**Hand-over after the customer visit: two-axis positioner for laser welding**

The customer is a small firm that builds laser welding cells around a collaborative robot, each to order for a single end user. It needs a floor-standing positioner that tilts and rotates a round work plate, so that the robot's head reaches every seam in one clamping. It expects to take 60 a year. This is a premium product: accuracy and uptime sell the cell.

**Work**
- Payload 100 kg, centred up to 150 mm above the plate and 100 mm off its axis.
- Tilt from level to upright on both sides, and rotation through a full turn, each at 90°/s or more with the full load.
- A seam at the plate's rim must return to within 0.2 mm.
- After a motor change, a fitter must restore either axis's zero to within 0.05° on site, without measuring gear.

**Room and fit**
- Standing level: at most 450 mm wide, 820 mm long and 620 mm high to the plate's face.
- At most 110 kg unloaded, for the firm's small hoist.
- Existing fixtures need these threads: eight M6 on 200 mm, eight M6 on 350 mm, four M10 on 270 mm, and eight M10 at 138 by 39 mm from the centre lines, both ways round.
- It is bolted to concrete that may fall 5 mm in a metre.
- The robot's cabinet supplies two servo axes of 1.2 kW at 200 V, and 24 V for brakes. Its leads must unplug at the positioner.

**Safety and surroundings**
- Indoors, with spatter and metal dust. The cell's enclosure guards people.
- The load must stay put when power fails.
- If the control runs away, the plate must not be driven into the frame.

Our shop works plate and machines metal. Its lathe takes nothing over 250 mm, and large pieces are too big for the tumbler, so their edges cost hand work.

**Design reasoning**

## What 100 kg asks of each axis

The tilt axis will lie below the plate, so the payload has a long lever. With the face 165.5 mm above the axis, the load's centre is √(315.5² + 100²) = 331 mm away: 981 N × 0.331 m = 325 Nm. With the swung hardware I estimate 345 Nm. Rotation is worst with the plate upright: 981 N × 0.1 m = 98 Nm.

A 1.2 kW motor at 3,000 rpm gives 3.8 Nm. At 80% efficiency the tilt needs a ratio of at least 345 / (3.8 × 0.8) = 113.5. The 90°/s allows at most 18,000 / 90 = 200.

## Where the tilt axis goes, and what holds it

| Choice | Taken | Alternative | Why it loses |
|---|---|---|---|
| Support | One upright behind | A second upright in front | Closes the front, where the rotation drive goes in, and adds a bearing to align |
| Tilt axis | Below the plate | Level with its face, which cuts the torque | The bracket must stand behind the rim. With 10 mm clearance it moves back 92 mm, and the length becomes 829 mm |
| Gearing | Cycloidal reducer | Worm gear | 0.2 mm at the 260 mm sweep is 2.6 arcminutes, and worm backlash grows with wear |
| Frame | Folded, welded plate | Casting | A pattern for 60 a year, and the same seats to machine |
| Work plate | Aluminium | Steel | About 10 kg more, which uses up the mass allowance |

A pedestal carries the tilt drive at 404 mm. On its output, an L-shaped swing bracket holds the rotation drive, with the plate above and the motor below. The motor's cap sweeps 248 mm about the tilt axis and stays 118 mm above the base.

## Two drives from one motor

Both axes use the same motor, adapter, input housing, input gear and collar. The reducers, their mounting rings, O-rings and flange bolts differ.

| | Tilt | Rotation |
|---|---|---|
| Ratio | 161 | 121 |
| Torque needed | 345 Nm | 98 Nm |
| Rated torque | 489 Nm | 367 Nm |
| Peak, limited by the amplifier | 1,500 Nm | 1,000 Nm |
| Speed | 111°/s | 148°/s |

The tilt reducer's two 170 mm bearings carry the whole overhang. The payload can lie 276 mm ahead of their middle: 271 Nm, which with the load itself puts 7.6 kN on the front one at 38 mm spacing, before the bracket's weight. The supplier must confirm this.

Each motor has a spring-applied brake of 8 Nm. On the tilt it holds 8 × 161 = 1,288 Nm.

## A folded frame with machined seats

Pedestal and bracket are 10 mm plate. The tilt drive's 223 mm seat needs a flat rear wall, and an inside bend radius of 8 mm leaves 224 mm. That is tight for ordinary structural plate, so both folded pieces are of a cold-forming grade, S315MC.

Seats are milled 2 mm deep after welding, which cleans up a fold that is 1° out and leaves a nominal 8 mm. The far toe and the bracket's gussets would strike the press brake's ram, so they are separate and welded on.

## The work plate

The diameter of 400 mm lies between the 350 mm hole circle and the 450 mm limit. The plate is 16.5 mm thick. Ten M10 screws on 102 mm, at 22 kN each, hold 10 × 22 kN × 0.15 × 0.051 m = 1,680 Nm by friction, above the 1,000 Nm peak. Washers spread their load on the aluminium.

## Materials and processes at 60 a year

| Pieces | Material | Process | What it asks of the shape |
|---|---|---|---|
| Pedestal, swing bracket | Mild steel S315MC | Laser, fold, weld, drill, mill | One thickness, hand-broken edges |
| Toe, gussets, connector panel | S235 | Laser, tumble, weld | Flat outlines |
| Work plate | 6061-T6 | Router for the rim, then mill | Too large for the lathe |
| Mounting rings | C45 | Turn, mill, drill | Round steps within 250 mm |
| Input housing | 6061-T6 | Turn, mill | Bearing and seal seats in one chucking |
| Motor adapter, cable clamps | 6061-T6 | Mill | Block shapes |
| Input gear | 16MnCr5 | Turn, hob, mill, harden, grind | Run-out for the hob |
| Clamp collar | C45 | Turn, mill | One slit, one screw |
| Guide bushes | 100Cr6 | Turn, harden, grind | Relief under the head |
| Zeroing pin | Stainless 420 | Turn, harden, grind | Plain diameters |
| Index block, stop block | C45 | Mill | Slots cut from one face |
| Pin holder | S235 | Turn, weld | A shoulder to weld at |
| Pin handle | C45 | Turn, mill | Plain round bar |
| Stop lugs | S235 | Saw, weld | Flat bar |

Reducers, motors, seals, bearings, buffers, feet and sockets are bought.

## Finding zero with a pin

One 11.97 mm pin serves both axes. It passes a 12 mm bush in the moving part and enters a 12 mm slot behind it. The total play of about ±0.03 mm acts at 97 mm on the tilt and at 114 mm on the rotation, which alone lets both stray by about ±0.02°. The tilt's slot is in a block on the side wall, so it stays put when the drive comes out.

## Stopping a runaway tilt

At 90° the plate's underside passes the side wall by 19 mm, and at 97.1° its rim would strike. Two lugs on the bracket therefore meet polyurethane buffers at ±90.5°. The buffers' block sits on the reducer's flange, so the motor's torque at a stall does not pass through the pedestal. Peak torque and payload press with 1,825 Nm / 0.108 m = 16.9 kN. I estimate 2.6 mm of squeeze, or 92°.

A harder blow can squeeze the 8 mm pad flat, which lets the tilt reach 90.5° + 8 / 108 rad = 94.74°. There the rim lies 149 × cos 4.74° − 145 × sin 4.74° = 136.5 mm out, and the side wall's face 130 mm. This sets the plate's height: 10 mm lower, its rim would strike at 93.5°.

## Cables outside

The in-line motors leave no hollow centre. The rotation motor's three cables hang in a 555 mm sleeved loop between bell-mouthed clamps of 60 mm radius, 7.5 times the thickest cable. The motors' leads end at four sockets on a ledge behind the rear wall. Keyholes let each harness come out whole, and each axis's sockets have their own coding.

## Assembly and service

1. Weld, machine and coat the frame. Fit feet, index block and bushes.
2. Build and grease both gearheads on the bench.
3. Slide in the tilt gearhead from the front, and add the stop block. Fit adapter and motor from behind, and tighten the collar through a side port.
4. Fit the bracket, raise the rotation gearhead under its shelf, and add its motor and the plate.
5. Fit the cables, sweep the tilt slowly and set both zeros.

To change a motor, a fitter unloads and props the axis, since its brake goes with the motor, loosens the collar through the port, undoes four screws and three plugs, and resets the zero with the pin.

## Check against the brief

- **Payload:** drive torque met. Bearings and frame to be tested. At a stall I estimate 105 to 175 MPa in the bracket's back plate, with local peaks near yield.
- **Motion:** met at nominal sizes: ±90°, ±360°, 111 and 148°/s. The work plate clears the side walls by 17.5 mm at the closest, near 81°. The stop lugs clear the near wall by only 1.8 mm, to be checked on each welded frame.
- **Seam return, 0.2 mm:** to be tested. There is no encoder on the outputs, so reducer backlash counts in full.
- **Zero, 0.05°:** not shown. The pin's nominal play takes about ±0.02°; the reducer's backlash and the tolerances of bush and slot must be added before release.
- **Size:** met, 400 × 737 × 569.5 mm.
- **Mass:** about 100 kg, an estimate to be weighed.
- **Fixture threads:** met. Fixture screws must stand out less than 9 mm below the plate, or a crash can drive them into a side wall.
- **Sloping floor:** met. The feet differ by 1.1 mm across the diagonal, and at each foot the base can be set 4 mm lower or 30 mm higher.
- **Anchoring:** to be tested. Peak tilt torque pulls 1,500 Nm / 0.14 m = 10.7 kN on a side anchor.
- **Supply and leads:** met for power, brakes and encoders, which unplug; the frame's earth lead is screwed on, and the customer must still be asked whether it may be.
- **Power failure:** brake torque is 3.7 times the tilt's static load; to be tested.
- **Runaway:** missed in one case: if the motor keeps pushing at its peak after a full-speed crash, nothing yet shows that lugs, back plate, stop block and reducer take the blow. The plate has the room, since it clears the side walls by 6.5 mm even with a buffer's pad squeezed flat. If the amplifier trips, the buffers aren't proven either, and a lug may take a set; to be tested. Before release, the force of the blow must be worked out for both cases, and these parts and the buffers sized for it. The model doesn't have that strengthening yet.
- **Spatter and dust:** to be tested. At negative tilt the cable loop brushes the far wall's edge, which has a rubber guard.
- **Uptime:** open. The lives of the reducers and the cable loop must be worked out from the cell's duty, which the customer has yet to give.
- **Cost:** not costed.

design.py (build123d, millimetres) builds the pieces and their assembly, and ends with product, the parts list, where each made piece names the folder of its shop programs. Its other words: bodies: what moves as one, the first standing still; joins: how the copies of a body hold; joints: a tree, each at 0 in the pose drawn; holds_by: the pair that keeps a setting, or hand, or load; loose: taken away before the rest moves; flexible: thin and springy; couples: gears, screws, belts and cables; cables: drawn only; order: each copy with the way it comes from, and how far; show: about six seconds of the product at work; stands: false if it is held, hung or bolted down; mounted: what a wall, door or bench holds; carries: the load of its use; yearly: how many are made in a year; spec: the ratings, loads, sizes and flows of such a product; drives: what moves each axis; tools: tool points with their payload; fills: oil, gas, sand, potting or vacuum in a vessel, not drawn. Part 1 of 3:

FILE: design.py
"""Tilt-rotate servo positioner for 100 kg: the two outer axes of a laser welding cell.

A folded pedestal carries the tilt drive. A swing bracket on its output carries the rotation drive and the faceplate.
x runs across, y along the tilt axis toward the rear, z up; the origin lies on the floor under the rotation axis.
Drive pieces share a frame of their own: z runs from the motor's flange face toward the output.
"""
from math import acos, atan2, cos, degrees, hypot, pi, radians, sin, sqrt, tan
from types import SimpleNamespace

from build123d import *


# ---------------------------------------------------------------- Axes
TILT_Z = 404                    # tilt axis above the floor
TILT_MOTOR_Y = 346              # flange face of the tilt motor
ROTATION_MOTOR_Z = 350          # flange face of the rotation motor; so high, the faceplate clears the side walls even with a buffer squeezed flat
TILT_RANGE = 90
ROTATION_RANGE = 360

# ---------------------------------------------------------------- Fits and threads
LEAD_IN = 0.5                   # chamfer at bores and spigots
EDGE_BREAK = 0.3                # on the cut edges of pieces too large to tumble; pedestal and bracket get it by hand
PILOT_PLAY = 0.04               # off the diameter of a spigot in its H7 bore
WALL_PLAY = 0.2                 # between a drive and the milled bore of its wall or shelf
LIP_SQUEEZE = 0.85              # a shaft seal's lip, free, inside its shaft's face
BUSH_PRESS, STEM_PRESS = 0.04, 0.03                    # on the ground diameter, in an H7 hole
SKIM = 2                        # taken off a welded plate where a drive seats; it cleans up a fold that is 1 degree out
PITCH = {3: 0.5, 5: 0.8, 6: 1.0, 8: 1.25, 10: 1.5}
TAP_DRILL = {3: 2.5, 5: 4.2, 6: 5.0, 8: 6.8, 10: 8.5}
CLEARANCE = {3: 3.4, 5: 5.5, 6: 6.6, 8: 9.0, 10: 11.0}
COUNTERBORE = {6: 11.0, 8: 14.0, 10: 18.5}             # the M10's takes a washer
HEAD_D = {3: 5.5, 5: 8.5, 6: 10, 8: 13, 10: 16}        # ISO 4762
KEY_AF = {3: 2.5, 5: 4, 6: 5, 8: 6, 10: 8}
SUNK_HEAD_D = 13.44             # ISO 10642 M6
LOW_HEAD_H, LOW_KEY_AF = 6, 7   # DIN 7984 M10
DOWEL_D, DOWEL_L = 8, 16        # ISO 2338
SMALL_DOWEL_D, DOWEL_IN_PLATE = 6, 6                   # ISO 2338, and how far it enters a wall or shelf

# ---------------------------------------------------------------- Reducers (bought): two cranks, two cycloid discs
MODULE = 1
PINION_TEETH = 18
BACKLASH = 0.06
RING_PINS, RING_PIN_D = 40, 6
THROW = 1.2                     # crank eccentricity
RUNNING_GAP = 0.05
FLANGE_Z = 151                  # motor side of the case flange
CASE_Z = 141                    # motor end of the case
SPUR_Z, SPUR_W = 127, 10
HOLD_FLANGE_Z = 140
MAIN_BEARING_Z = 144
MAIN_BEARING_SECTION = 13
OUTPUT_SEAL_W = 7
OUTPUT_PILOT_H = 3
OUTPUT_SCREWS = 5               # in each of two arcs, M10
OUTPUT_THREAD = 20
FLANGE_BOLTS = 16               # M8
# Gaps between the flange bolts are counted from +x. Two M6 keep ring and case together as a unit, and a dowel clocks both in the frame
KEEPER_GAPS, KEEPER_THREAD, KEEPER_HEAD_ROOM = (2, 10), 12, 6.5
CLOCK_GAP, CLOCK_DOWEL_L = 6, 40
# Grease goes in at the ring's rim while the outlet on the case's other side, behind the seal, stands open as a vent
GREASE_LITRES = {"Tilt": 0.48, "Rotation": 0.36}       # NLGI 00, metered; 15% of each room stays air, for the grease to swell into
GREASE_PLUG_D, GREASE_PITCH, GREASE_D, PLUG_SINK = 8, 1, 7.0, 0.5              # DIN 906 M8 x 1
INLET_Z, INLET_THREAD, INLET_PLUG_L = 135.5, 10, 8
OUTLET_D, OUTLET_THREAD, OUTLET_PLUG_L = 4, 6, 5
JOURNAL_D, ECCENTRIC_D, NEEDLE_D = 15, 20, 30
CRANK_BEARING_D, CRANK_BEARING_W = 32, 10
POST_W, POST_SWEEP = 22, 50     # carrier posts through the discs
CENTRE_BORE = 24
CASE_SEAL_Z, O_RING_CORD, O_RING_GROOVE_W, O_RING_GROOVE_H = 146, 2, 2.65, 1.6


def reducer_size(**size):
    """One frame size of the reducer, with what follows from its catalogue sizes."""
    r = SimpleNamespace(**size)
    r.crank_r = MODULE * (PINION_TEETH + r.spur_teeth) / 2
    r.ratio = 1 + RING_PINS * r.spur_teeth / PINION_TEETH
    r.bearing_d = r.pin_circle + 16
    r.journal_d = r.bearing_d - 2 * MAIN_BEARING_SECTION
    r.pins_from = MAIN_BEARING_Z + r.bearing_w
    r.pins_to = r.pins_from + 2 * r.disc_t + 2
    r.disc_z = (r.pins_from + 0.5, r.pins_to - 0.5 - r.disc_t)
    r.seal_z = r.pins_to + r.bearing_w + OUTLET_D
    r.flange_top = FLANGE_Z + r.flange_t
    r.crank_bearing_z = (r.pins_from - CRANK_BEARING_W, r.pins_to)
    r.bolts = [(r.bolt_circle / 2, 360 * k / FLANGE_BOLTS) for k in range(FLANGE_BOLTS)]
    r.gaps = [(radius, angle + 180 / FLANGE_BOLTS) for radius, angle in r.bolts]
    r.screws = [(r.screw_circle / 2, arc + r.screw_step * (k - OUTPUT_SCREWS // 2)) for arc in (0, 180) for k in range(OUTPUT_SCREWS)]
    return r


TILT = reducer_size(flange_d=222, flange_t=15, bolt_circle=204, spigot_d=188, output_z=220, output_d=156, pilot_d=55,
                    screw_circle=136, screw_step=20, dowel_r=45, clock=-60, spur_teeth=72, pin_circle=154, bearing_w=14, disc_t=11,
                    ring_t=27, hub_d=184, gear_room_d=170, inlet_gap=12, stop_gaps=(7, 8))
ROTATION = reducer_size(flange_d=190, flange_t=24.5, bolt_circle=175, spigot_d=160, output_z=203, output_d=128, pilot_d=40,
                        screw_circle=102, screw_step=22.5, dowel_r=32, clock=0, spur_teeth=54, pin_circle=128, bearing_w=12, disc_t=10,
                        ring_t=27, hub_d=154, gear_room_d=136, inlet_gap=8, stop_gaps=())

MOTOR_SQUARE, MOTOR_FLANGE_T, MOTOR_CORNER = 130, 10, 14
MOTOR_PILOT_D, MOTOR_PILOT_H, MOTOR_BOLT_CIRCLE = 110, 5, 145
MOTOR_FLAT, MOTOR_L = 51, 159
RIB_REACH, RIB_END = 39, 53
MOTOR_BORE, MOTOR_FRONT_T, END_PLATE_T = 112, 24, 13
STATOR_Z, STATOR_L, STATOR_BORE, STATOR_SLOTS, END_TURNS = -98, 56, 62, 12, 12
SLOT_FROM, SLOT_TO, SLOT_W = 35, 49, 12
ROTOR_D, MAGNET_T, POLES = 54, 3, 8
FRONT_BEARING, FRONT_BEARING_Z = (25, 52, 15), -24     # 6205
REAR_BEARING, REAR_BEARING_Z = (17, 40, 12), -158      # 6203
MOTOR_SEAL_Z = -4
BRAKE_D, BRAKE_HUB_D, BRAKE_DISC_D = 100, 22, 78
BRAKE_MAGNET_L, BRAKE_PLATE_T, BRAKE_GAP = 18, 4, 0.3
BRAKE_COIL, BRAKE_SPRING_R, BRAKE_SPRING_D = (56, 84, 13), 21.5, 7
ENCODER_D, ENCODER_H, ENCODER_SHAFT_D, CODE_DISC_D = 62, 16, 10, 50
SHAFT_D, SHAFT_L = 19, 45
KEY_W, KEY_L, KEY_Z, KEY_PROUD = 6, 22, 32, 2.5        # DIN 6885 A
CAP_AF, CAP_FLAT, CAP_H, CAP_WALL = 77, 34, 32, 2.5
# Each outlet: its height on the motor, the pad's width, length and face, the plug's diameter and end, its thread, its cable.
POWER = SimpleNamespace(z=-133, pad=(35, 35), face=74, d=26, end=96.5, thread=23, cable=8)
BRAKE = SimpleNamespace(z=-21, pad=(27, 25), face=73, d=14, end=81, thread=12, cable=5)
ENCODER = SimpleNamespace(z=-181, pad=(40, 20), face=40.5, d=18, end=50, thread=16, cable=6)
OUTLETS = (POWER, BRAKE, ENCODER)
PLUG_NOSE = 3                   # cable entry on the plug's side

# ---------------------------------------------------------------- Motor adapter
ADAPTER_T, ADAPTER_H, ADAPTER_BOSS_D, ADAPTER_CORNER, BOSS_CHAMFER = 34, 41, 138, 10.5, 1
ADAPTER_RECESS = 6              # for the motor's pilot
MOTOR_RECESS_D = MOTOR_PILOT_D + 0.05                  # lets the motor settle on the input gear's bore
REGISTER_D = 70                 # both spigots of the input housing
ADAPTER_SCREW_CIRCLE, ADAPTER_SEAT_Z = 88, 23          # four M6
MOTOR_THREAD = 18               # four M8
PORT_Y, PORT_Z = 19.5, 31       # in line with the clamp screw
PORT_RECESS_D, PORT_RECESS, PORT_THREAD_D, PORT_THREAD_L, PORT_PITCH, PORT_D = 26, 6, 16, 13, 1.5, 14.5
PORT_PLUG_L = 10                # DIN 906 M16 x 1.5
ADAPTER_CLAMP_THREAD = 9        # two M5 in the far face, for the clamp of the tilt's cables

# ---------------------------------------------------------------- Input housing
NECK_D, NECK_FLARE = 104, 2
EAR_Z, HUB_Z = 78, 94           # the two faces of its flange
EAR_LONG, EAR_WIDE, EAR_CUT, EAR_BLANK_D = 120, 100, (12, 17), 139
EAR_SCREW_CIRCLE, EAR_SCREW_ANGLE = 110, 37            # four M8, each at the end of a flute in the neck
EAR_SEAT_Z = 87
NOTCH_R, NOTCH_W, NOTCH_SWEEP = 52, 10, 22
LOWER_SPIGOT_H, UPPER_SPIGOT_H = 4, 8
COLLAR_ROOM_D, COLLAR_ROOM_Z = 60, 43
INPUT_BEARING, INPUT_BEARING_Z = (25, 52, 15), 58      # 6205-2RS, since it lies on the dry side of the input seal
INNER_RING_D = 33.6
SHOULDER_D, SHOULDER_Z = 46, 80
SEAL_D, SEAL_W, SEAL_Z, SEAL_LIP_D = 40, 7, 90, 34     # DIN 3760 25 x 40 x 7
BORE_CLIP = SimpleNamespace(groove_d=55, groove_w=2.15, t=2, free_d=47)        # DIN 472 52
SHAFT_CLIP = SimpleNamespace(groove_d=23.9, groove_w=1.3, t=1.2, free_d=30)    # DIN 471 25
SPIGOT_SEAL_Z = 98
NECK_THREAD = 15

# ---------------------------------------------------------------- Input gear and clamp collar
HUB_FROM, HUB_D, HUB_SHOULDER_D, HUB_BORE_TO = 20, 28, 32, 48
KEYWAY_TO = 46
LAND_TO, WAIST_Z, WAIST_D = 103, 112, 15
PINION_Z, PINION_W = 125, 14
COLLAR_D, COLLAR_W, COLLAR_SLIT, COLLAR_SEAT_X, COLLAR_THREAD = 56, 16, 2, 8, 15

# ---------------------------------------------------------------- Mounting rings
HUB_STEPS = ((128, 104), (148, 110))                   # diameter, and the height that it runs to
CORE_D, LOBE_D, LOBE_BLEND = 94, 16, 7.5               # the first step is milled to a core with a lobe at each of the housing's screws
GEAR_ROOM_Z = 124
RING_THREAD = 16

# ---------------------------------------------------------------- Pedestal
PLATE = 10
FOLDED_GRADE = "S315MC"
BEND_R = 8                      # too tight for structural plate, and the most that leaves the tilt drive a flat seat
WALL_Y = TILT_MOTOR_Y - FLANGE_Z + TILT.ring_t - SKIM
WALL_TOP, WALL_CORNER_R = 526, 45
INNER_X = 120                   # inner faces of the side walls
BASE_Z = 28
BASE_TOP = BASE_Z + PLATE
BASE_WIDE, BASE_FRONT, BASE_CORNER_R, EDGE_R = 273, -20, 25, 6
SIDE_FRONT, SIDE_TOP, SIDE_BEVEL = 137.5, 424, 40
KNEE_Y, KNEE_Z = 95, 127
TOE_FRONT, TOE_TOP, TOE_BEVEL = -8, 89, 21
RELIEF_Y, RELIEF_Z, RELIEF_BEVEL = 198, 59, (8, 12)
WELD_GAP = 0.5                  # under the folded side walls; fillet welds close it, but no bead is drawn
FOOT_X, FOOT_Y, FOOT_HOLE_D, ANCHOR_D = 70, (15, 190), 13, 14
FOOT_PAD_D, FOOT_RIM, FOOT_CONE, FOOT_H, FOOT_STUD_D = 48, 4, (32, 12), 80, 12
FOOT_NUT_AF, FOOT_NUT_H = 18, 6                        # ISO 4035 M12
FEET = [(side * FOOT_X, y) for y in FOOT_Y for side in (-1, 1)]
ANCHORS = [(0, y) for y in FOOT_Y] + [(side * FOOT_X, sum(FOOT_Y) / 2) for side in (-1, 1)]

# ---------------------------------------------------------------- Swing bracket
BACK_Y = TILT_MOTOR_Y - TILT.output_z - PLATE + SKIM   # front face of the back plate
BACK_SEAT_D = TILT.output_d + 2
SHELF_Z = ROTATION_MOTOR_Z + ROTATION.flange_top - SKIM                        # underside of the shelf
BACK_WIDE, BACK_BOTTOM, BACK_CORNER_R = 244, 322, 10
TAB_X, TAB_BOTTOM = 73, 282
SHELF_NOSE_R, SHELF_BEND_WIDE = 98, 196
SHELF_BORE = ROTATION.spigot_d + WALL_PLAY
GUSSET_X = 106                  # inner faces
GUSSET_FRONT, GUSSET_HEEL_Z, GUSSET_TIP_Y, GUSSET_BOTTOM = 4, 496, 79, 327
GUSSET_RELIEF_Y, GUSSET_RELIEF_Z = 100, 493

# ---------------------------------------------------------------- Faceplate
TABLE_D, TABLE_T, TABLE_CHAMFER = 400, 16.5, 1.5
TABLE_Z = ROTATION_MOTOR_Z + ROTATION.output_z
TABLE_HEAD_ROOM = 8
TABLE_WASHER = (10.5, 18, 1.6)  # ISO 7092 M10
TABLE_RECESS, TABLE_DOWEL_DEPTH = 4, 9
M6_CIRCLES, M10_CIRCLE, M10_OFFSET = (200, 350), 270, (138, 39)

# ---------------------------------------------------------------- Zeroing pin and its seats
PIN_D, PIN_PLAY, PIN_L = 12, 0.03, 55
PIN_HEAD_D, PIN_HEAD_L, PIN_STEM_D = 16, 8, 8
HANDLE_D, HANDLE_L, LANYARD_D, LANYARD_X = 14, 76, 3, 26
BUSH_HEAD_D, BUSH_HEAD_L, BUSH_MOUTH = 22, 3, 1.5
BUSH_D, BUSH_RELIEF_R, BUSH_HEAD_PLAY = 18, 0.5, 0.2
TAB_BUSH, TABLE_BUSH = (97, 303), (70, 90)
# Each bush guides the pin to just short of its slot, so that it cannot cock
TAB_BUSH_L, TABLE_BUSH_L = 19, 34
# The slots fix the angle and forgive the weldments 1.5 mm each way: the shelf's points at the axis, the block's lies level
PIN_SLOT_L = 15
TABLE_SLOT_ANGLE = degrees(atan2(TABLE_BUSH[1], TABLE_BUSH[0]))
BLOCK_W, BLOCK_T, BLOCK_H = 2 * (INNER_X - TAB_BUSH[0]), 36, 48
BLOCK_Y, BLOCK_CORNER = 156, 23                        # the cut corner lets the reducer and the stop lugs pass
BLOCK_SCREW_Y, BLOCK_SCREW_PITCH = 150, 28
BLOCK_THREAD, BLOCK_DOWEL_Y, BLOCK_DOWEL_L, WALL_DOWEL_DEPTH = 18, 166, 16, 6.5
PARK = (67, 178)                # where the pin rests in the rear wall
HOLDER_D, HOLDER_L, HOLDER_SPIGOT_D, HOLDER_BORE, HOLDER_SEAL_Z = 22, 45, 18, 12.2, 38
HOLDER_HOLE_D = 18.5

# ---------------------------------------------------------------- Hard stops of the tilt
# Two lugs on the bracket meet the buffers of a block on the reducer's flange, so that a stall loads neither pedestal nor zeroing block.
# The buffers are round, since their studs come tight at any angle, and hard enough to hold the faceplate off the side walls.
STOP_TILT = TILT_RANGE + 0.5    # where a lug first touches
LUG_R, LUG_W, LUG_H = 106, 20, 40                      # flat bar, lying along a tangent
LUG_ANGLE, LUG_MITRE = 36, 11   # where the tangent touches, and how far on from there the radial face lies
LUG_TAIL, LUG_BEVEL = 40, 50
BUFFER_R, BUFFER_D, BUFFER_PAD_T, BUFFER_PLATE_T, BUFFER_STUD_L = 108, 25, 8, 4, 10
BUFFER_ANGLE = LUG_ANGLE + LUG_MITRE + STOP_TILT
STOP_INNER_R, STOP_OUTER_R, STOP_T, STOP_THREAD = 95, 118, 40, 12
STOP_BOLTS, STOP_DOWEL_L = (7, 8, 9), 24               # three of the flange bolts hold it down, and two hardened dowels take the shear
STOP_SLOT_L, STOP_SLOT_DEPTH = 9, 14                   # the lower dowel's seat points at the upper's, and forgives their distance 0.5 each way

# ---------------------------------------------------------------- Cable fittings
SLEEVE_D = 18                   # spatter-proof sleeve round a motor's three cables
BUNDLE = ((-3, 0), (1.4, 4.8), (4, 0))                 # power, brake and encoder cable inside it
CLAMP_L, CLAMP_W, CLAMP_T, CLAMP_CORNER_R, CLAMP_SCREW_PITCH, CLAMP_SCREW_L = 46, 44, 19, 3, 34, 45
CLAMP_BORE, CLAMP_GRIP = SLEEVE_D - 1, 14
BELL_R = 60                     # both mouths of a clamp; with the sleeve, 8.5 times the thickest cable
SWING_CLAMP, SWING_CLAMP_TURN = (-70, 365), -10        # (x, z) on the back plate
WALL_CLAMP, WALL_CLAMP_TURN = (180, 245), -30          # (y, z) inside the far side wall
GUARD_Z, GUARD_L, GUARD_LEG, GUARD_T = 135, 100, 9, 2  # on the far side wall's front edge, where the loop brushes it
GROMMET_AT, GROMMET_HOLE_D, GROMMET_BORE, GROMMET_RIM, GROMMET_LIP = (-87, 294), 40, 30, 4, 3      # the hole passes a motor's plugs
SOCKET_FLANGE, SOCKET_FLANGE_T, SOCKET_SCREW_PITCH = 28, 3, 22.6                                   # M23 flange coupling
SOCKET_D, SOCKET_NOSE_L, SOCKET_SHELL_D, SOCKET_SHELL_L, SOCKET_HOLE_D = 23, 18, 20, 28, 21
SOCKET_PITCH, KEYHOLE_W = 36, 12
TILT_CODING, ROTATION_CODING = 0, 80                   # key to insert, in degrees: a lead of one axis will not enter the other's socket
PANEL_W, PANEL_REACH, PANEL_SOCKET_Y, PANEL_AT = 150, 54, 32, (-36, 140)
EARTH_AT = (80, 130)            # M8 bonding screw in the rear wall; the lug goes between its two washers
EARTH_WASHER = (8.4, 16, 1.6)   # ISO 7089 M8

UPWARD = (Align.CENTER, Align.CENTER, Align.MIN)
DOWNWARD = (Align.CENTER, Align.CENTER, Align.MAX)


# ================================================================ Patterns and sections
def polar(radius, angle):
    return radius * cos(radians(angle)), radius * sin(radians(angle))


def on_circle(diameter, count, start=0):
    return [polar(diameter / 2, start + 360 * k / count) for k in range(count)]


def square(pitch):
    return [(x * pitch / 2, y * pitch / 2) for x, y in ((1, 1), (-1, 1), (-1, -1), (1, -1))]


def bolt_holes(size):
    return [polar(*bolt) for bolt in size.bolts]


def gap_holes(size, *gaps):
    return [polar(*size.gaps[k]) for k in gaps]


def output_holes(size):
    return [polar(radius, angle + size.clock) for radius, angle in size.screws]


def dowel_hole(size):
    return polar(size.dowel_r, 180 + size.clock)


def clamp_holes(centre, turn):
    return [(centre[0] + u, centre[1] + v) for u, v in on_circle(CLAMP_SCREW_PITCH, 2, turn)]


def cut_corners(long, wide, cut_x, cut_y):
    """A rectangle about the origin with its four corners cut off."""
    x, y = long / 2, wide / 2
    half = [(x, cut_y - y), (x, y - cut_y), (x - cut_x, y), (cut_x - x, y)]
    return half + [(-u, -v) for u, v in half]


def chamfered(corners):
    """A closed section from corners (r, z) or (r, z, chamfer)."""
    points = []
    for k, (r, z, *size) in enumerate(corners):
        if not size:
            points.append((r, z))
            continue
        for other in (corners[k - 1], corners[(k + 1) % len(corners)]):
            run = hypot(other[0] - r, other[1] - z)
            points.append((r + (other[0] - r) * size[0] / run, z + (other[1] - z) * size[0] / run))
    return points


def outline(corners):
    """A flat outline from corners (x, y) or (x, y, radius)."""
    with BuildSketch() as sketch:
        Polygon(*[corner[:2] for corner in corners], align=None)
        for x, y, radius in (corner for corner in corners if len(corner) == 3):
            fillet(sketch.vertices().sort_by_distance((x, y, 0))[0], radius)
    return sketch.sketch


def half_section(corners):
    """The section of a round piece, ready to revolve about z."""
    with BuildSketch(Plane.XZ) as sketch:
        Polygon(*chamfered(corners), align=None)
    return sketch.sketch


def blind_thread(d, depth):
    """Cuts a tapped blind hole at each current location: the thread, and three pitches of drilled hole under it."""
    Cylinder(d / 2, depth, align=DOWNWARD, mode=Mode.SUBTRACT)
    Cylinder(TAP_DRILL[d] / 2, depth + 3 * PITCH[d], align=DOWNWARD, mode=Mode.SUBTRACT)


def bore(d, depth):
    """Cuts a round hole of that depth at each current location."""
    Cylinder(d / 2, depth, align=DOWNWARD, mode=Mode.SUBTRACT)


def lead_in(d, size=LEAD_IN):
    """Chamfers the mouth of a hole at each current location."""
    Cone(d / 2 - size, d / 2 + size, 2 * size, align=DOWNWARD, mode=Mode.SUBTRACT)


def facing(origin, normal, x_dir=(1, 0, 0)):
    return Location(Plane(origin=origin, x_dir=x_dir, z_dir=normal))


def radial(radius, angle, z):
    """A place on a round face that looks outward."""
    return facing((*polar(radius, angle), z), (*polar(1, angle), 0), (0, 0, 1))


def underside(z):
    """A face at that height that looks down; patterns on it are mirrored in y."""
    return facing((0, 0, z), (0, 0, -1))


def gear_outline(teeth):
    """Involute spur gear of 20 degrees, with a tooth on +x."""
    pitch_r = MODULE * teeth / 2
    base_r, root_r, tip_r = pitch_r * cos(radians(20)), pitch_r - 1.25 * MODULE, pitch_r + MODULE

    def half_tooth(r):
        pressure = acos(min(base_r / r, 1))
        involute = tan(radians(20)) - radians(20) - tan(pressure) + pressure
        return (pi / (2 * teeth) - BACKLASH / (2 * pitch_r) + involute) * 180 / pi

    start_r = max(base_r, root_r)
    flank = [(r, half_tooth(r)) for r in (start_r, pitch_r, tip_r)]
    root, tip, step = flank[0][1], flank[2][1], 360 / teeth
    with BuildLine() as tooth:
        for side in (-1, 1):
            ThreePointArc(*[polar(r, side * half) for r, half in flank])
            if start_r > root_r:
                Line(polar(root_r, side * root), polar(start_r, side * root))
        Line(polar(tip_r, -tip), polar(tip_r, tip))
        Line(polar(root_r, root), polar(root_r, step - root))
    return Face(Wire([edge.rotate(Axis.Z, k * step) for k in range(teeth) for edge in tooth.edges()]))


# ================================================================ Pedestal
FLAT_X = INNER_X - BEND_R       # where the rear wall's flat ends and the bends begin
FLAT_Y = WALL_Y - BEND_R
FLAT_Z = BASE_TOP + BEND_R
BEND_LAP = 1                    # a bend runs on past the broken edge of each flat that it joins
WALL_FRONT = facing((0, WALL_Y, 0), (0, -1, 0))        # patterns on it are given as (x, z)
WALL_CORNERS = [(-FLAT_X, FLAT_Z), (FLAT_X, FLAT_Z), (FLAT_X, WALL_TOP, WALL_CORNER_R), (-FLAT_X, WALL_TOP, WALL_CORNER_R)]
BASE_CORNERS = [(-BASE_WIDE / 2, FLAT_Y, EDGE_R), (-BASE_WIDE / 2, BASE_FRONT, BASE_CORNER_R),
                (BASE_WIDE / 2, BASE_FRONT, BASE_CORNER_R), (BASE_WIDE / 2, FLAT_Y, EDGE_R)]
TOE_NOSE = [(KNEE_Y, TOE_TOP, EDGE_R), (TOE_FRONT + TOE_BEVEL, TOE_TOP, EDGE_R), (TOE_FRONT, TOE_TOP - TOE_BEVEL, EDGE_R)]
TOE_CORNERS = [(SIDE_FRONT, KNEE_Z), *TOE_NOSE, (TOE_FRONT, BASE_TOP), (SIDE_FRONT, BASE_TOP)]
WALL_CLAMP_HOLES = clamp_holes(WALL_CLAMP, WALL_CLAMP_TURN)
BLOCK_SCREWS, BLOCK_DOWELS = [[(y, TAB_BUSH[1] + side * BLOCK_SCREW_PITCH / 2) for side in (-1, 1)] for y in (BLOCK_SCREW_Y, BLOCK_DOWEL_Y)]


def side_corners(with_toe):
    """A side wall as (y, z), from the top of its bend round to the bottom of it."""
    foot = BASE_TOP + WELD_GAP
    front = [(SIDE_FRONT, KNEE_Z, EDGE_R), *TOE_NOSE, (TOE_FRONT, foot)] if with_toe else [(SIDE_FRONT, foot)]
    return [(FLAT_Y, SIDE_TOP), (SIDE_FRONT + SIDE_BEVEL, SIDE_TOP, EDGE_R), (SIDE_FRONT, SIDE_TOP - SIDE_BEVEL, EDGE_R),
            *front, (RELIEF_Y, foot), (RELIEF_Y, RELIEF_Z - RELIEF_BEVEL[1]), (RELIEF_Y + RELIEF_BEVEL[0], RELIEF_Z), (FLAT_Y, RELIEF_Z)]


def side_face(side, y, z):
    """A place on the outer face of the near (1) or far (-1) side wall."""
    return facing((side * (INNER_X + PLATE), y, z), (side, 0, 0), (0, 1, 0))


def inside_near_wall(y, z):
    return facing((INNER_X, y, z), (-1, 0, 0), (0, 1, 0))


def bend_section(centre, quadrant):
    """A quarter ring about centre, in the quadrant that the two signs give; both ends run on into their plates."""
    inner, outer = BEND_R, BEND_R + PLATE
    corners = [(outer, -BEND_LAP), (outer, outer, outer), (-BEND_LAP, outer), (-BEND_LAP, inner), (inner, inner, inner), (inner, -BEND_LAP)]
    return outline([(centre[0] + quadrant[0] * u, centre[1] + quadrant[1] * v, *radius) for u, v, *radius in corners])


def deburred(section, length, direction, above=0):
    """A flat or a bend of a folded plate, with its cut edges above that height broken."""
    with BuildPart() as plate:
        extrude(section, length, dir=direction)
        first, *_, last = plate.faces().sort_by(Axis((0, 0, 0), direction))
        chamfer([edge for edge in first.edges() + last.edges() if edge.center().Z > above], EDGE_BREAK)
    return plate.part


def make_pedestal():
    """Rear wall, base and side walls, folded from one plate; the side walls' lower edges stay square, and are fillet-welded to the base."""
    with BuildPart() as pedestal:
        add(deburred(WALL_FRONT * outline(WALL_CORNERS), PLATE, (0, 1, 0)))
        add(deburred(Plane.YZ.offset(-FLAT_X) * bend_section((FLAT_Y, FLAT_Z), (1, -1)), 2 * FLAT_X, (1, 0, 0)))
        add(deburred(Plane.XY.offset(BASE_Z) * outline(BASE_CORNERS), PLATE, (0, 0, 1)))
        for side in (1, -1):
            add(deburred(Plane.XY.offset(RELIEF_Z) * bend_section((side * FLAT_X, FLAT_Y), (side, 1)), SIDE_TOP - RELIEF_Z, (0, 0, 1)))
            # The far toe would strike the brake's ram at the second fold, so it is welded on
            add(deburred(Plane.YZ.offset(side * INNER_X) * outline(side_corners(side > 0)), PLATE, (side, 0, 0), above=FLAT_Z))
        # Feet and anchors
        with Locations([(x, y, BASE_TOP) for x, y in FEET]):
            bore(FOOT_HOLE_D, PLATE)
        with Locations([(x, y, BASE_TOP) for x, y in ANCHORS]):
            bore(ANCHOR_D, PLATE)
            with Locations(underside(-PLATE), Location()):
                lead_in(ANCHOR_D, EDGE_BREAK)
        # Seat of the tilt drive
        with Locations(WALL_FRONT * Pos(0, TILT_Z)):
            bore(TILT.flange_d + 1, SKIM)
            bore(TILT.hub_d, PLATE)
            with Locations((0, 0, -SKIM)):
                lead_in(TILT.hub_d)
            with Locations(bolt_holes(TILT)):
                bore(CLEARANCE[8], PLATE)
            with Locations(gap_holes(TILT, CLOCK_GAP)):
                bore(SMALL_DOWEL_D, PLATE)
        # Pin holder, cable grommet and earth point
        with Locations(WALL_FRONT):
            with Locations(PARK):
                bore(HOLDER_HOLE_D, PLATE)
            with Locations(GROMMET_AT):
                bore(GROMMET_HOLE_D, PLATE)
            with Locations(EARTH_AT):
                bore(8, PLATE)
        # Index block screws
        with Locations([side_face(1, y, z) for y, z in BLOCK_SCREWS]):
            CounterSinkHole(CLEARANCE[6] / 2, SUNK_HEAD_D / 2, PLATE, 90)
        # Its dowels, set out from the tilt drive's finished bore
        with Locations([inside_near_wall(y, z) for y, z in BLOCK_DOWELS]):
            bore(SMALL_DOWEL_D, WALL_DOWEL_DEPTH)
        # Cable clamp
        with Locations([side_face(-1, y, z) for y, z in WALL_CLAMP_HOLES]):
            bore(5, PLATE)
            lead_in(5, EDGE_BREAK)
    return pedestal.part


def make_toe():
    """Front of the far side wall, drawn as (y, z)."""
    with BuildPart() as toe:
        extrude(outline(TOE_CORNERS), PLATE, dir=(0, 0, 1))
    return toe.part


def make_foot():
    """Swivel levelling foot, M12."""
    cone_d, cone_z = FOOT_CONE
    with BuildPart() as foot:
        revolve(half_section([(0, 0), (FOOT_PAD_D / 2, 0), (FOOT_PAD_D / 2, FOOT_RIM), (cone_d / 2, cone_z), (FOOT_STUD_D / 2, cone_z + 2),
                              (FOOT_STUD_D / 2, FOOT_H, 1.5), (0, FOOT_H)]), Axis.Z)
        with BuildSketch(Plane.XY.offset(cone_z)):
            RegularPolygon(FOOT_NUT_AF / 2, 6, major_radius=False)
        extrude(amount=FOOT_NUT_H)
    return foot.part


# ================================================================ Swing bracket and faceplate
BACK_FRONT = facing((0, BACK_Y, 0), (0, -1, 0))        # patterns on it are given as (x, z)
BACK_REAR = facing((0, BACK_Y + PLATE, TILT_Z), (0, 1, 0))
BACK_TOP = SHELF_Z - BEND_R
SHELF_REAR = BACK_Y - BEND_R
SHELF_X = GUSSET_X + PLATE
BACK_CORNERS = [(-BACK_WIDE / 2, BACK_TOP, BACK_CORNER_R), (-BACK_WIDE / 2, BACK_BOTTOM, BACK_CORNER_R), (TAB_X, BACK_BOTTOM, EDGE_R),
                (TAB_X, TAB_BOTTOM, BACK_CORNER_R), (BACK_WIDE / 2, TAB_BOTTOM, BACK_CORNER_R), (BACK_WIDE / 2, BACK_TOP, BACK_CORNER_R)]
SHELF_HALF = [(SHELF_BEND_WIDE / 2, SHELF_REAR), (SHELF_BEND_WIDE / 2, GUSSET_RELIEF_Y), (SHELF_X, GUSSET_RELIEF_Y), (SHELF_X, GUSSET_FRONT),
              (SHELF_NOSE_R, GUSSET_FRONT), (SHELF_NOSE_R, -SHELF_NOSE_R, SHELF_NOSE_R - 1)]
SHELF_CORNERS = SHELF_HALF + [(-x, *rest) for x, *rest in reversed(SHELF_HALF)]
GUSSET_CORNERS = [(GUSSET_FRONT, SHELF_Z), (GUSSET_FRONT, GUSSET_HEEL_Z, EDGE_R), (GUSSET_TIP_Y, GUSSET_BOTTOM, EDGE_R), (BACK_Y, GUSSET_BOTTOM),
                  (BACK_Y, GUSSET_RELIEF_Z), (GUSSET_RELIEF_Y, GUSSET_RELIEF_Z, BACK_CORNER_R), (GUSSET_RELIEF_Y, SHELF_Z)]
SWING_CLAMP_HOLES = clamp_holes(SWING_CLAMP, SWING_CLAMP_TURN)
M6_HOLES = [hole for circle in M6_CIRCLES for hole in on_circle(circle, 8)]
M10_HOLES = on_circle(M10_CIRCLE, 4, 45) + [(x * a, y * b) for a, b in (M10_OFFSET, M10_OFFSET[::-1]) for x, y in square(2)]


def make_swing_bracket():
    """Back plate and shelf, folded from one plate; both seats are machined after the gussets and stop lugs are welded on."""
    with BuildPart() as bracket:
        add(deburred(BACK_FRONT * outline(BACK_CORNERS), PLATE, (0, 1, 0)))
        add(deburred(Plane.YZ.offset(-SHELF_BEND_WIDE / 2) * bend_section((SHELF_REAR, BACK_TOP), (1, 1)), SHELF_BEND_WIDE, (1, 0, 0)))
        add(deburred(Plane.XY.offset(SHELF_Z) * outline(SHELF_CORNERS), PLATE, (0, 0, 1)))
        # Seat on the tilt output
        with Locations(BACK_REAR):
            bore(BACK_SEAT_D, SKIM)
            with Locations((0, 0, -SKIM)):
                lead_in(TILT.pilot_d)
        with Locations(BACK_FRONT * Pos(0, TILT_Z)):
            bore(TILT.pilot_d, PLATE)
            with Locations(output_holes(TILT)):
                bore(CLEARANCE[10], PLATE)
            with Locations(dowel_hole(TILT)):
                bore(DOWEL_D, PLATE)
        # Zeroing bush; cable clamp
        with Locations(BACK_FRONT):
            with Locations(TAB_BUSH):
                bore(BUSH_D, PLATE)
            with Locations(SWING_CLAMP_HOLES):
                bore(5, PLATE)
        # Seat of the rotation drive and slot for the zeroing pin
        with Locations(underside(SHELF_Z)):
            bore(ROTATION.flange_d + 1, SKIM)
            bore(SHELF_BORE, PLATE)
            with Locations((0, 0, -SKIM)):
                lead_in(SHELF_BORE)
            with Locations(bolt_holes(ROTATION)):
                bore(CLEARANCE[8], PLATE)
        with Locations([(x, y, SHELF_Z + PLATE) for x, y in gap_holes(ROTATION, CLOCK_GAP)]):
            bore(SMALL_DOWEL_D, PLATE)
        with BuildSketch(Plane.XY.offset(SHELF_Z)):
            with Locations(TABLE_BUSH):
                SlotOverall(PIN_SLOT_L, PIN_D, rotation=TABLE_SLOT_ANGLE)
        extrude(amount=PLATE, mode=Mode.SUBTRACT)
    return bracket.part


def make_gusset():
    """Drawn as (y, z). Folded from the shelf it would strike the brake's ram, so it is welded in"""
    with BuildPart() as gusset:
        extrude(outline(GUSSET_CORNERS), PLATE, dir=(0, 0, 1))
    return gusset.part


def make_faceplate():
    with BuildPart() as plate:
        revolve(half_section([(0, TABLE_RECESS), (ROTATION.pilot_d / 2, TABLE_RECESS), (ROTATION.pilot_d / 2, 0, LEAD_IN), (TABLE_D / 2, 0, LEAD_IN),
                              (TABLE_D / 2, TABLE_T, TABLE_CHAMFER), (0, TABLE_T)]), Axis.Z)
        with Locations((0, 0, TABLE_T)):
            with Locations(output_holes(ROTATION)):
                CounterBoreHole(CLEARANCE[10] / 2, COUNTERBORE[10] / 2, TABLE_HEAD_ROOM, TABLE_T)
            # Fixture threads
            with Locations(M6_HOLES):
                bore(6, TABLE_T)
            with Locations(M10_HOLES):
                bore(10, TABLE_T)
            with Locations(TABLE_BUSH):
                CounterBoreHole(BUSH_D / 2, (BUSH_HEAD_D + BUSH_HEAD_PLAY) / 2, BUSH_HEAD_L, TABLE_T)
        with Locations(underside(0) * Pos(*dowel_hole(ROTATION))):
            bore(DOWEL_D, TABLE_DOWEL_DEPTH)
    return plate.part


# ================================================================ Between motor and reducer
ADAPTER_CORNERS = cut_corners(MOTOR_SQUARE, MOTOR_SQUARE, ADAPTER_CORNER, ADAPTER_CORNER)
EAR_CORNERS = cut_corners(EAR_LONG, EAR_WIDE, *EAR_CUT)
MOTOR_SCREWS = on_circle(MOTOR_BOLT_CIRCLE, 4, 45)
ADAPTER_SCREWS = on_circle(ADAPTER_SCREW_CIRCLE, 4)
EAR_SCREWS = on_circle(EAR_SCREW_CIRCLE, 2, EAR_SCREW_ANGLE) + on_circle(EAR_SCREW_CIRCLE, 2, -EAR_SCREW_ANGLE)
ADAPTER_FAR_FACE = facing((-MOTOR_SQUARE / 2, 0, ADAPTER_T / 2), (-1, 0, 0), (0, 1, 0))
PORT = facing((MOTOR_SQUARE / 2, PORT_Y, PORT_Z), (1, 0, 0), (0, 1, 0))
COLLAR_Z = PORT_Z - COLLAR_W / 2
BEARING_TOP = INPUT_BEARING_Z + INPUT_BEARING[2]
SEAT_D = INPUT_BEARING[0] + 0.01        # k5
LAND_D = INPUT_BEARING[0] - 0.03        # h8, under the seal's lip
PINION_D = MODULE * (PINION_TEETH + 2)


def ring_section(size):
    """Mounting ring: up its outside from the hub's face, then down its inside."""
    (first_d, first_z), (second_d, second_z) = HUB_STEPS
    hub_r, back = (size.hub_d - WALL_PLAY) / 2, FLANGE_Z - size.ring_t
    return [(first_d / 2, HUB_Z), (first_d / 2, first_z), (second_d / 2, first_z, 1), (second_d / 2, second_z), (hub_r, second_z, 1), (hub_r, back),
            (size.flange_d / 2, back, LEAD_IN), (size.flange_d / 2, FLANGE_Z, LEAD_IN), (size.spigot_d / 2, FLANGE_Z, 1), (size.spigot_d / 2, CASE_Z - 0.5),
            (size.gear_room_d / 2, CASE_Z - 0.5), (size.gear_room_d / 2, GEAR_ROOM_Z), (REGISTER_D / 2, GEAR_ROOM_Z), (REGISTER_D / 2, HUB_Z, 1)]


def lobe_outline():
    """The ring's face to the input housing."""
    with BuildSketch() as sketch:
        Circle(CORE_D / 2)
        for screw in EAR_SCREWS[::2]:
            SlotCenterPoint((0, 0), screw, LOBE_D)
        fillet([corner for corner in sketch.vertices() if abs(hypot(corner.X, corner.Y) - CORE_D / 2) < 0.01 and abs(corner.Y) > 1], LOBE_BLEND)
    return sketch.sketch


def grease_inlet(size):
    return radial(size.flange_d / 2, size.gaps[size.inlet_gap][1], INLET_Z)


def mounting_ring(size):
    """Closes the reducer's gear room and centres the input housing on it."""
    first_d, first_z = HUB_STEPS[0]
    with BuildPart() as ring:
        revolve(half_section(ring_section(size)), Axis.Z)
        with BuildSketch(Plane.XY.offset(HUB_Z)):
            Circle(first_d)
            add(lobe_outline(), mode=Mode.SUBTRACT)
        extrude(amount=first_z - HUB_Z, mode=Mode.SUBTRACT)
        with Locations(Pos(0, 0, FLANGE_Z)):
            with Locations(bolt_holes(size)):
                bore(CLEARANCE[8], size.ring_t)
            with Locations(gap_holes(size, CLOCK_GAP)):
                bore(SMALL_DOWEL_D, size.ring_t)
        with Locations([facing((x, y, FLANGE_Z - size.ring_t), (0, 0, -1)) for x, y in gap_holes(size, *KEEPER_GAPS)]):
            CounterBoreHole(CLEARANCE[6] / 2, COUNTERBORE[6] / 2, KEEPER_HEAD_ROOM, size.ring_t)
        with Locations(underside(HUB_Z)):
            with Locations(EAR_SCREWS):
                blind_thread(8, RING_THREAD)
        with Locations(grease_inlet(size)):
            bore(GREASE_PLUG_D, INLET_THREAD)
            bore(GREASE_D, (size.flange_d - size.gear_room_d) / 2 + 1)
    return ring.part


def make_tilt_ring():
    return mounting_ring(TILT)


def make_rotation_ring():
    return mounting_ring(ROTATION)


def housing_section():
    """Input housing before its flange is milled: up its outside from the motor end, then down its inside."""
    spigot_r, blank_r = (REGISTER_D - PILOT_PLAY) / 2, EAR_BLANK_D / 2
    bottom, top = ADAPTER_H - LOWER_SPIGOT_H, HUB_Z + UPPER_SPIGOT_H
    return [(spigot_r, bottom, LEAD_IN), (spigot_r, ADAPTER_H), (NECK_D / 2 + NECK_FLARE, ADAPTER_H), (NECK_D / 2 + NECK_FLARE, ADAPTER_H + LEAD_IN),
            (NECK_D / 2, ADAPTER_H + LEAD_IN + NECK_FLARE), (NECK_D / 2, EAR_Z), (blank_r, EAR_Z), (blank_r, HUB_Z),
            (spigot_r, HUB_Z), (spigot_r, top, LEAD_IN), (SEAL_LIP_D / 2, top), (SEAL_LIP_D / 2, SEAL_Z + SEAL_W), (SEAL_D / 2, SEAL_Z + SEAL_W),
            (SEAL_D / 2, SHOULDER_Z, 1), (SHOULDER_D / 2, SHOULDER_Z), (SHOULDER_D / 2, BEARING_TOP), (INPUT_BEARING[1] / 2, BEARING_TOP),
            (INPUT_BEARING[1] / 2, COLLAR_ROOM_Z, 1), (COLLAR_ROOM_D / 2, COLLAR_ROOM_Z), (COLLAR_ROOM_D / 2, bottom)]


def make_input_housing():
    """Carries the input gear's bearing and seal."""
    with BuildPart() as housing:
        revolve(half_section(housing_section()), Axis.Z)
        with BuildSketch(Plane.XY.offset(EAR_Z)):
            Circle(EAR_LONG)
            Polygon(*EAR_CORNERS, align=None, mode=Mode.SUBTRACT)
            for middle in (90, 270):    # a notch in each long side
                SlotArc(Edge.make_circle(NOTCH_R, start_angle=middle - NOTCH_SWEEP / 2, end_angle=middle + NOTCH_SWEEP / 2), NOTCH_W)
        extrude(amount=HUB_Z - EAR_Z, mode=Mode.SUBTRACT)
        # Grooves for the O-ring and the circlip
        with BuildSketch(Plane.XZ):
            with Locations((REGISTER_D / 2, SPIGOT_SEAL_Z)):
                Rectangle(2 * O_RING_GROOVE_H, O_RING_GROOVE_W)
        revolve(axis=Axis.Z, mode=Mode.SUBTRACT)
        with Locations((0, 0, INPUT_BEARING_Z)):
            bore(BORE_CLIP.groove_d, BORE_CLIP.groove_w)
        with Locations(underside(ADAPTER_H)):
            with Locations(EAR_SCREWS):
                CounterBoreHole(CLEARANCE[8] / 2, COUNTERBORE[8] / 2, EAR_SEAT_Z - ADAPTER_H, HUB_Z - ADAPTER_H)
            with Locations(ADAPTER_SCREWS):
                blind_thread(6, NECK_THREAD)
    return housing.part


def make_motor_adapter():
    with BuildPart() as adapter:
        with BuildSketch():
            Polygon(*ADAPTER_CORNERS, align=None)
        extrude(amount=ADAPTER_T)
        with BuildSketch(Plane.XY.offset(ADAPTER_T)):
            Circle(ADAPTER_BOSS_D / 2)
            Rectangle(MOTOR_SQUARE, MOTOR_SQUARE, mode=Mode.INTERSECT)
        extrude(amount=ADAPTER_H - ADAPTER_T)
        with BuildSketch(Plane.XZ):     # chamfer round the boss
            with Locations((ADAPTER_BOSS_D / 2, ADAPTER_H)):
                RegularPolygon(BOSS_CHAMFER, 4)
        revolve(axis=Axis.Z, mode=Mode.SUBTRACT)
        revolve(half_section([(0, 0), (MOTOR_RECESS_D / 2 + LEAD_IN, 0), (MOTOR_RECESS_D / 2, LEAD_IN), (MOTOR_RECESS_D / 2, ADAPTER_RECESS),
                              (REGISTER_D / 2, ADAPTER_RECESS), (REGISTER_D / 2, ADAPTER_H - LEAD_IN), (REGISTER_D / 2 + LEAD_IN, ADAPTER_H), (0, ADAPTER_H)]),
                Axis.Z, mode=Mode.SUBTRACT)
        with Locations(underside(0)):
            with Locations(MOTOR_SCREWS):
                blind_thread(8, MOTOR_THREAD)
            with Locations(ADAPTER_SCREWS):
                CounterBoreHole(CLEARANCE[6] / 2, COUNTERBORE[6] / 2, ADAPTER_SEAT_Z, ADAPTER_H)
        # Port for the key that tightens the clamp collar
        with Locations(PORT):
            bore(PORT_RECESS_D, PORT_RECESS)
            bore(PORT_THREAD_D, PORT_RECESS + PORT_THREAD_L)
            bore(PORT_D, MOTOR_SQUARE / 2)
        # Cable clamp
        with Locations(ADAPTER_FAR_FACE):
            with Locations(on_circle(CLAMP_SCREW_PITCH, 2)):
                blind_thread(5, ADAPTER_CLAMP_THREAD)
    return adapter.part


def gear_section():
    """Input gear without its teeth and grooves: up its outside from the hub's end, then down its bore."""
    shoulder_z, tip_z = COLLAR_Z + COLLAR_W, PINION_Z + PINION_W
    hub_r, bore_r = (HUB_D - PILOT_PLAY) / 2, SHAFT_D / 2
    return [(hub_r, HUB_FROM, LEAD_IN), (hub_r, shoulder_z), (HUB_SHOULDER_D / 2, shoulder_z), (HUB_SHOULDER_D / 2, INPUT_BEARING_Z),
            (SEAT_D / 2, INPUT_BEARING_Z), (SEAT_D / 2, BEARING_TOP), (LAND_D / 2, BEARING_TOP), (LAND_D / 2, LAND_TO), (WAIST_D / 2, WAIST_Z),
            (WAIST_D / 2, PINION_Z - 2.5), (PINION_D / 2, PINION_Z), (PINION_D / 2, tip_z, LEAD_IN), (0, tip_z),
            (0, HUB_BORE_TO), (bore_r, HUB_BORE_TO), (bore_r, HUB_FROM, LEAD_IN)]


def make_input_gear():
    """Pinion shaft; the open keyway also lets the collar close its hub on the motor shaft."""
    with BuildPart() as gear:
        revolve(half_section(gear_section()), Axis.Z)
        with BuildSketch(Plane.XZ):
            with Locations((SHAFT_CLIP.groove_d / 2, BEARING_TOP)):
                Rectangle(2, SHAFT_CLIP.groove_w, align=(Align.MIN, Align.MIN))
        revolve(axis=Axis.Z, mode=Mode.SUBTRACT)
        with BuildSketch(Plane.XY.offset(PINION_Z - 3)):
            Circle(PINION_D)
            add(gear_outline(PINION_TEETH), mode=Mode.SUBTRACT)
        extrude(amount=PINION_W + 3, mode=Mode.SUBTRACT)
        with BuildSketch(Plane.XZ):
            with Locations((0, HUB_FROM)):
                SlotOverall(2 * (KEYWAY_TO - HUB_FROM), KEY_W, rotation=90)
        extrude(amount=-HUB_SHOULDER_D, mode=Mode.SUBTRACT)
    return gear.part


COLLAR_SECTION = [(COLLAR_D / 2, 0, LEAD_IN), (COLLAR_D / 2, COLLAR_W, LEAD_IN), (HUB_D / 2, COLLAR_W, LEAD_IN), (HUB_D / 2, 0, LEAD_IN)]


def make_clamp_collar():
    with BuildPart() as collar:
        revolve(half_section(COLLAR_SECTION), Axis.Z)
        Box(COLLAR_SLIT, COLLAR_D, COLLAR_W, align=(Align.CENTER, Align.MIN, Align.MIN), mode=Mode.SUBTRACT)
        with BuildSketch(Plane.YZ.offset(COLLAR_SEAT_X)):       # seat of the screw's head, open outward
            SlotCenterPoint((COLLAR_D / 2, COLLAR_W / 2), (PORT_Y, COLLAR_W / 2), COUNTERBORE[6])
        extrude(amount=COLLAR_D / 2, mode=Mode.SUBTRACT)
        with Locations(facing((COLLAR_SEAT_X, PORT_Y, COLLAR_W / 2), (1, 0, 0), (0, 1, 0))):
            bore(CLEARANCE[6], COLLAR_SEAT_X)
            bore(6, COLLAR_SEAT_X + COLLAR_THREAD)
            with Locations((0, 0, -COLLAR_SEAT_X - COLLAR_THREAD)):
                bore(CLEARANCE[6], COLLAR_D / 2)
    return collar.part

# ================================================================ Zeroing
HOLDER_SECTION = [(HOLDER_SPIGOT_D / 2, -PLATE, LEAD_IN), (HOLDER_SPIGOT_D / 2, 0), (HOLDER_D / 2, 0), (HOLDER_D / 2, HOLDER_L, LEAD_IN),
                  (HOLDER_BORE / 2, HOLDER_L, 1), (HOLDER_BORE / 2, -PLATE)]
HOLDER_GROOVE_D = PIN_D + 2 * O_RING_GROOVE_H
PIN_SECTION = [(0, -PIN_L), ((PIN_D - PIN_PLAY) / 2, -PIN_L, 1.5), ((PIN_D - PIN_PLAY) / 2, 0), (PIN_HEAD_D / 2, 0), (PIN_HEAD_D / 2, PIN_HEAD_L, LEAD_IN),
               ((PIN_STEM_D + STEM_PRESS) / 2, PIN_HEAD_L), ((PIN_STEM_D + STEM_PRESS) / 2, PIN_HEAD_L + HANDLE_D - 1.5, LEAD_IN), (0, PIN_HEAD_L + HANDLE_D - 1.5)]
HANDLE_SECTION = [(0, -HANDLE_L / 2), (HANDLE_D / 2, -HANDLE_L / 2, LEAD_IN), (HANDLE_D / 2, HANDLE_L / 2, LEAD_IN), (0, HANDLE_L / 2)]
BLOCK_CORNERS = chamfered([(-BLOCK_W / 2, -BLOCK_H / 2), (BLOCK_W / 2, -BLOCK_H / 2), (BLOCK_W / 2, BLOCK_H / 2), (-BLOCK_W / 2, BLOCK_H / 2, BLOCK_CORNER)])


def guide_bush(length):
    """Headed, with its mouth at z = 0; a relief under the head lets the grinding wheel run out."""
    body_r, head_r = (BUSH_D + BUSH_PRESS) / 2, BUSH_HEAD_D / 2
    with BuildPart() as bush:
        revolve(half_section([(body_r, -length, LEAD_IN), (body_r, -BUSH_HEAD_L), (head_r, -BUSH_HEAD_L), (head_r, 0, LEAD_IN),
                              (PIN_D / 2, 0, BUSH_MOUTH), (PIN_D / 2, -length)]), Axis.Z)
        with Locations((0, 0, -BUSH_HEAD_L - BUSH_RELIEF_R)):
            Torus(body_r, BUSH_RELIEF_R, mode=Mode.SUBTRACT)
    return bush.part


def make_pin_bush():
    return guide_bush(TAB_BUSH_L)


def make_table_bush():
    return guide_bush(TABLE_BUSH_L)


def block_wall_face(y, z):
    """A place on the index block's face to the side wall, given as on that wall."""
    return facing((BLOCK_W / 2, y - BLOCK_Y, z - TAB_BUSH[1]), (1, 0, 0), (0, 1, 0))


def make_index_block():
    """Takes the zeroing pin behind the tab, and no other load. The face on +x is dowelled to the side wall."""
    with BuildPart() as block:
        extrude(Plane.XZ * outline(BLOCK_CORNERS), BLOCK_T / 2, both=True)
        with BuildSketch(Plane.XZ):
            SlotOverall(PIN_SLOT_L, PIN_D)
        extrude(amount=BLOCK_T / 2, both=True, mode=Mode.SUBTRACT)
        chamfer(block.faces().sort_by(Axis.Y)[0].inner_wires()[0].edges(), LEAD_IN)
        with Locations([block_wall_face(y, z) for y, z in BLOCK_SCREWS]):
            blind_thread(6, BLOCK_THREAD)
        with Locations([block_wall_face(y, z) for y, z in BLOCK_DOWELS]):
            bore(SMALL_DOWEL_D, BLOCK_DOWEL_L - DOWEL_IN_PLATE)
    return block.part


def make_pin_holder():
    """An O-ring in its bore keeps the parked pin by friction."""
    with BuildPart() as holder:
        revolve(half_section(HOLDER_SECTION), Axis.Z)
        with Locations((0, 0, HOLDER_SEAL_Z)):
            Cylinder(HOLDER_GROOVE_D / 2, O_RING_GROOVE_W, mode=Mode.SUBTRACT)
    return holder.part


def make_zero_pin():
    with BuildPart() as pin:
        revolve(half_section(PIN_SECTION), Axis.Z)
    return pin.part


def make_pin_handle():
    with BuildPart() as handle:
        revolve(half_section(HANDLE_SECTION), Axis.Z)
        with Locations(facing((0, -HANDLE_D / 2, 0), (0, -1, 0))):
            bore(PIN_STEM_D, HANDLE_D)
            with Locations((0, LANYARD_X)):
                bore(LANYARD_D, HANDLE_D)
    return handle.part


# ================================================================ Hard stops
BUFFER_T = BUFFER_PAD_T + BUFFER_PLATE_T
LUG_FACE_X = -LUG_R * tan(radians(LUG_MITRE))
STOP_BOLT_HOLES = [bolt_holes(TILT)[k] for k in STOP_BOLTS]
STOP_DOWEL_HOLES = gap_holes(TILT, *TILT.stop_gaps)


def buffer_seat(side):
    """Where a buffer stands on the upper (1) or lower (-1) end of the stop block."""
    return Rot(0, 0, side * BUFFER_ANGLE) * facing((BUFFER_R, side * BUFFER_T, STOP_T - BUFFER_D / 2), (0, -side, 0))


def stop_outline():
    """A sector of a ring about the tilt axis; each end lies one buffer behind a radial plane."""
    with BuildSketch() as sketch:
        Circle(STOP_OUTER_R)
        Circle(STOP_INNER_R, mode=Mode.SUBTRACT)
        for side in (1, -1):
            split(bisect_by=Plane(buffer_seat(side)), keep=Keep.BOTTOM)
    return sketch.sketch


def make_stop_block():
    """Lies on the tilt reducer's flange with z = 0."""
    with BuildPart() as block:
        extrude(stop_outline(), STOP_T, dir=(0, 0, 1))
        with Locations((0, 0, STOP_T)):
            with Locations(STOP_BOLT_HOLES):
                bore(CLEARANCE[8], STOP_T)
            with Locations(STOP_DOWEL_HOLES):
                bore(DOWEL_D, STOP_T)
        with BuildSketch():
            with Locations(STOP_DOWEL_HOLES[1]):
                SlotOverall(STOP_SLOT_L, DOWEL_D, rotation=90)
        extrude(amount=STOP_SLOT_DEPTH, mode=Mode.SUBTRACT)
        with Locations(buffer_seat(1), buffer_seat(-1)):
            blind_thread(6, STOP_THREAD)
    return block.part


def make_lower_stop_lug():
    """Stands on the back plate with z = 0; its face looks toward -x, and its tail carries the blow into the plate."""
    top_x, end_x = LUG_TAIL - LUG_H * tan(radians(LUG_BEVEL)), LUG_FACE_X - LUG_W
    with BuildPart() as lug:
        extrude(Plane.XZ * outline([(end_x, 0), (LUG_TAIL, 0), (top_x, LUG_H), (end_x, LUG_H)]), LUG_W / 2, both=True)
        split(bisect_by=Plane((LUG_FACE_X, 0, 0), z_dir=(*polar(1, LUG_MITRE), 0)))
    return lug.part


def make_upper_stop_lug():
    with BuildPart() as lug:
        add(mirror(make_lower_stop_lug(), Plane.XZ, mode=Mode.PRIVATE))
    return lug.part


def make_buffer_plate():
    with BuildPart() as plate:
        Cylinder(BUFFER_D / 2, BUFFER_PLATE_T, align=UPWARD)
        revolve(half_section([(0, -BUFFER_STUD_L), (3, -BUFFER_STUD_L, LEAD_IN), (3, 0), (0, 0)]), Axis.Z)
    return plate.part


def make_buffer_pad():
    with BuildPart() as pad:
        with Locations((0, 0, BUFFER_PLATE_T)):
            Cylinder(BUFFER_D / 2, BUFFER_PAD_T, align=UPWARD)
        chamfer(pad.edges().group_by(Axis.Z)[-1], LEAD_IN)
    return pad.part


# ================================================================ Cable fittings
PANEL_SOCKETS = [(k * SOCKET_PITCH, PANEL_SOCKET_Y) for k in (0.5, 1.5, -1.5, -0.5)]     # power and signal of the tilt, then of the rotation
PANEL_CORNERS = [(-PANEL_W / 2, 0), (PANEL_W / 2, 0), (PANEL_W / 2, PANEL_REACH, EDGE_R), (-PANEL_W / 2, PANEL_REACH, EDGE_R)]


def panel_outline():
    """Each socket has a keyhole, so that its cables come out whole, with socket and plugs on them."""
    with BuildSketch() as sketch:
        add(outline(PANEL_CORNERS))
        with Locations(PANEL_SOCKETS):
            Circle(SOCKET_HOLE_D / 2, mode=Mode.SUBTRACT)
            Rectangle(KEYHOLE_W, PANEL_REACH, align=(Align.CENTER, Align.MIN), mode=Mode.SUBTRACT)
    return sketch.sketch


def make_connector_panel():
    """A ledge low on the rear wall, under the tilt motor, that holds the four sockets."""
    with BuildPart() as panel:
        extrude(panel_outline(), PLATE, dir=(0, 0, 1))
        with Locations([(x, y, PLATE) for x, y in PANEL_SOCKETS]):
            with Locations(square(SOCKET_SCREW_PITCH)):
                bore(3, PLATE)
    return panel.part


def bell(y):
    """Radius of a clamp's bore so far from its middle."""
    return CLAMP_BORE / 2 + BELL_R - sqrt(BELL_R ** 2 - max(abs(y) - CLAMP_GRIP / 2, 0) ** 2)
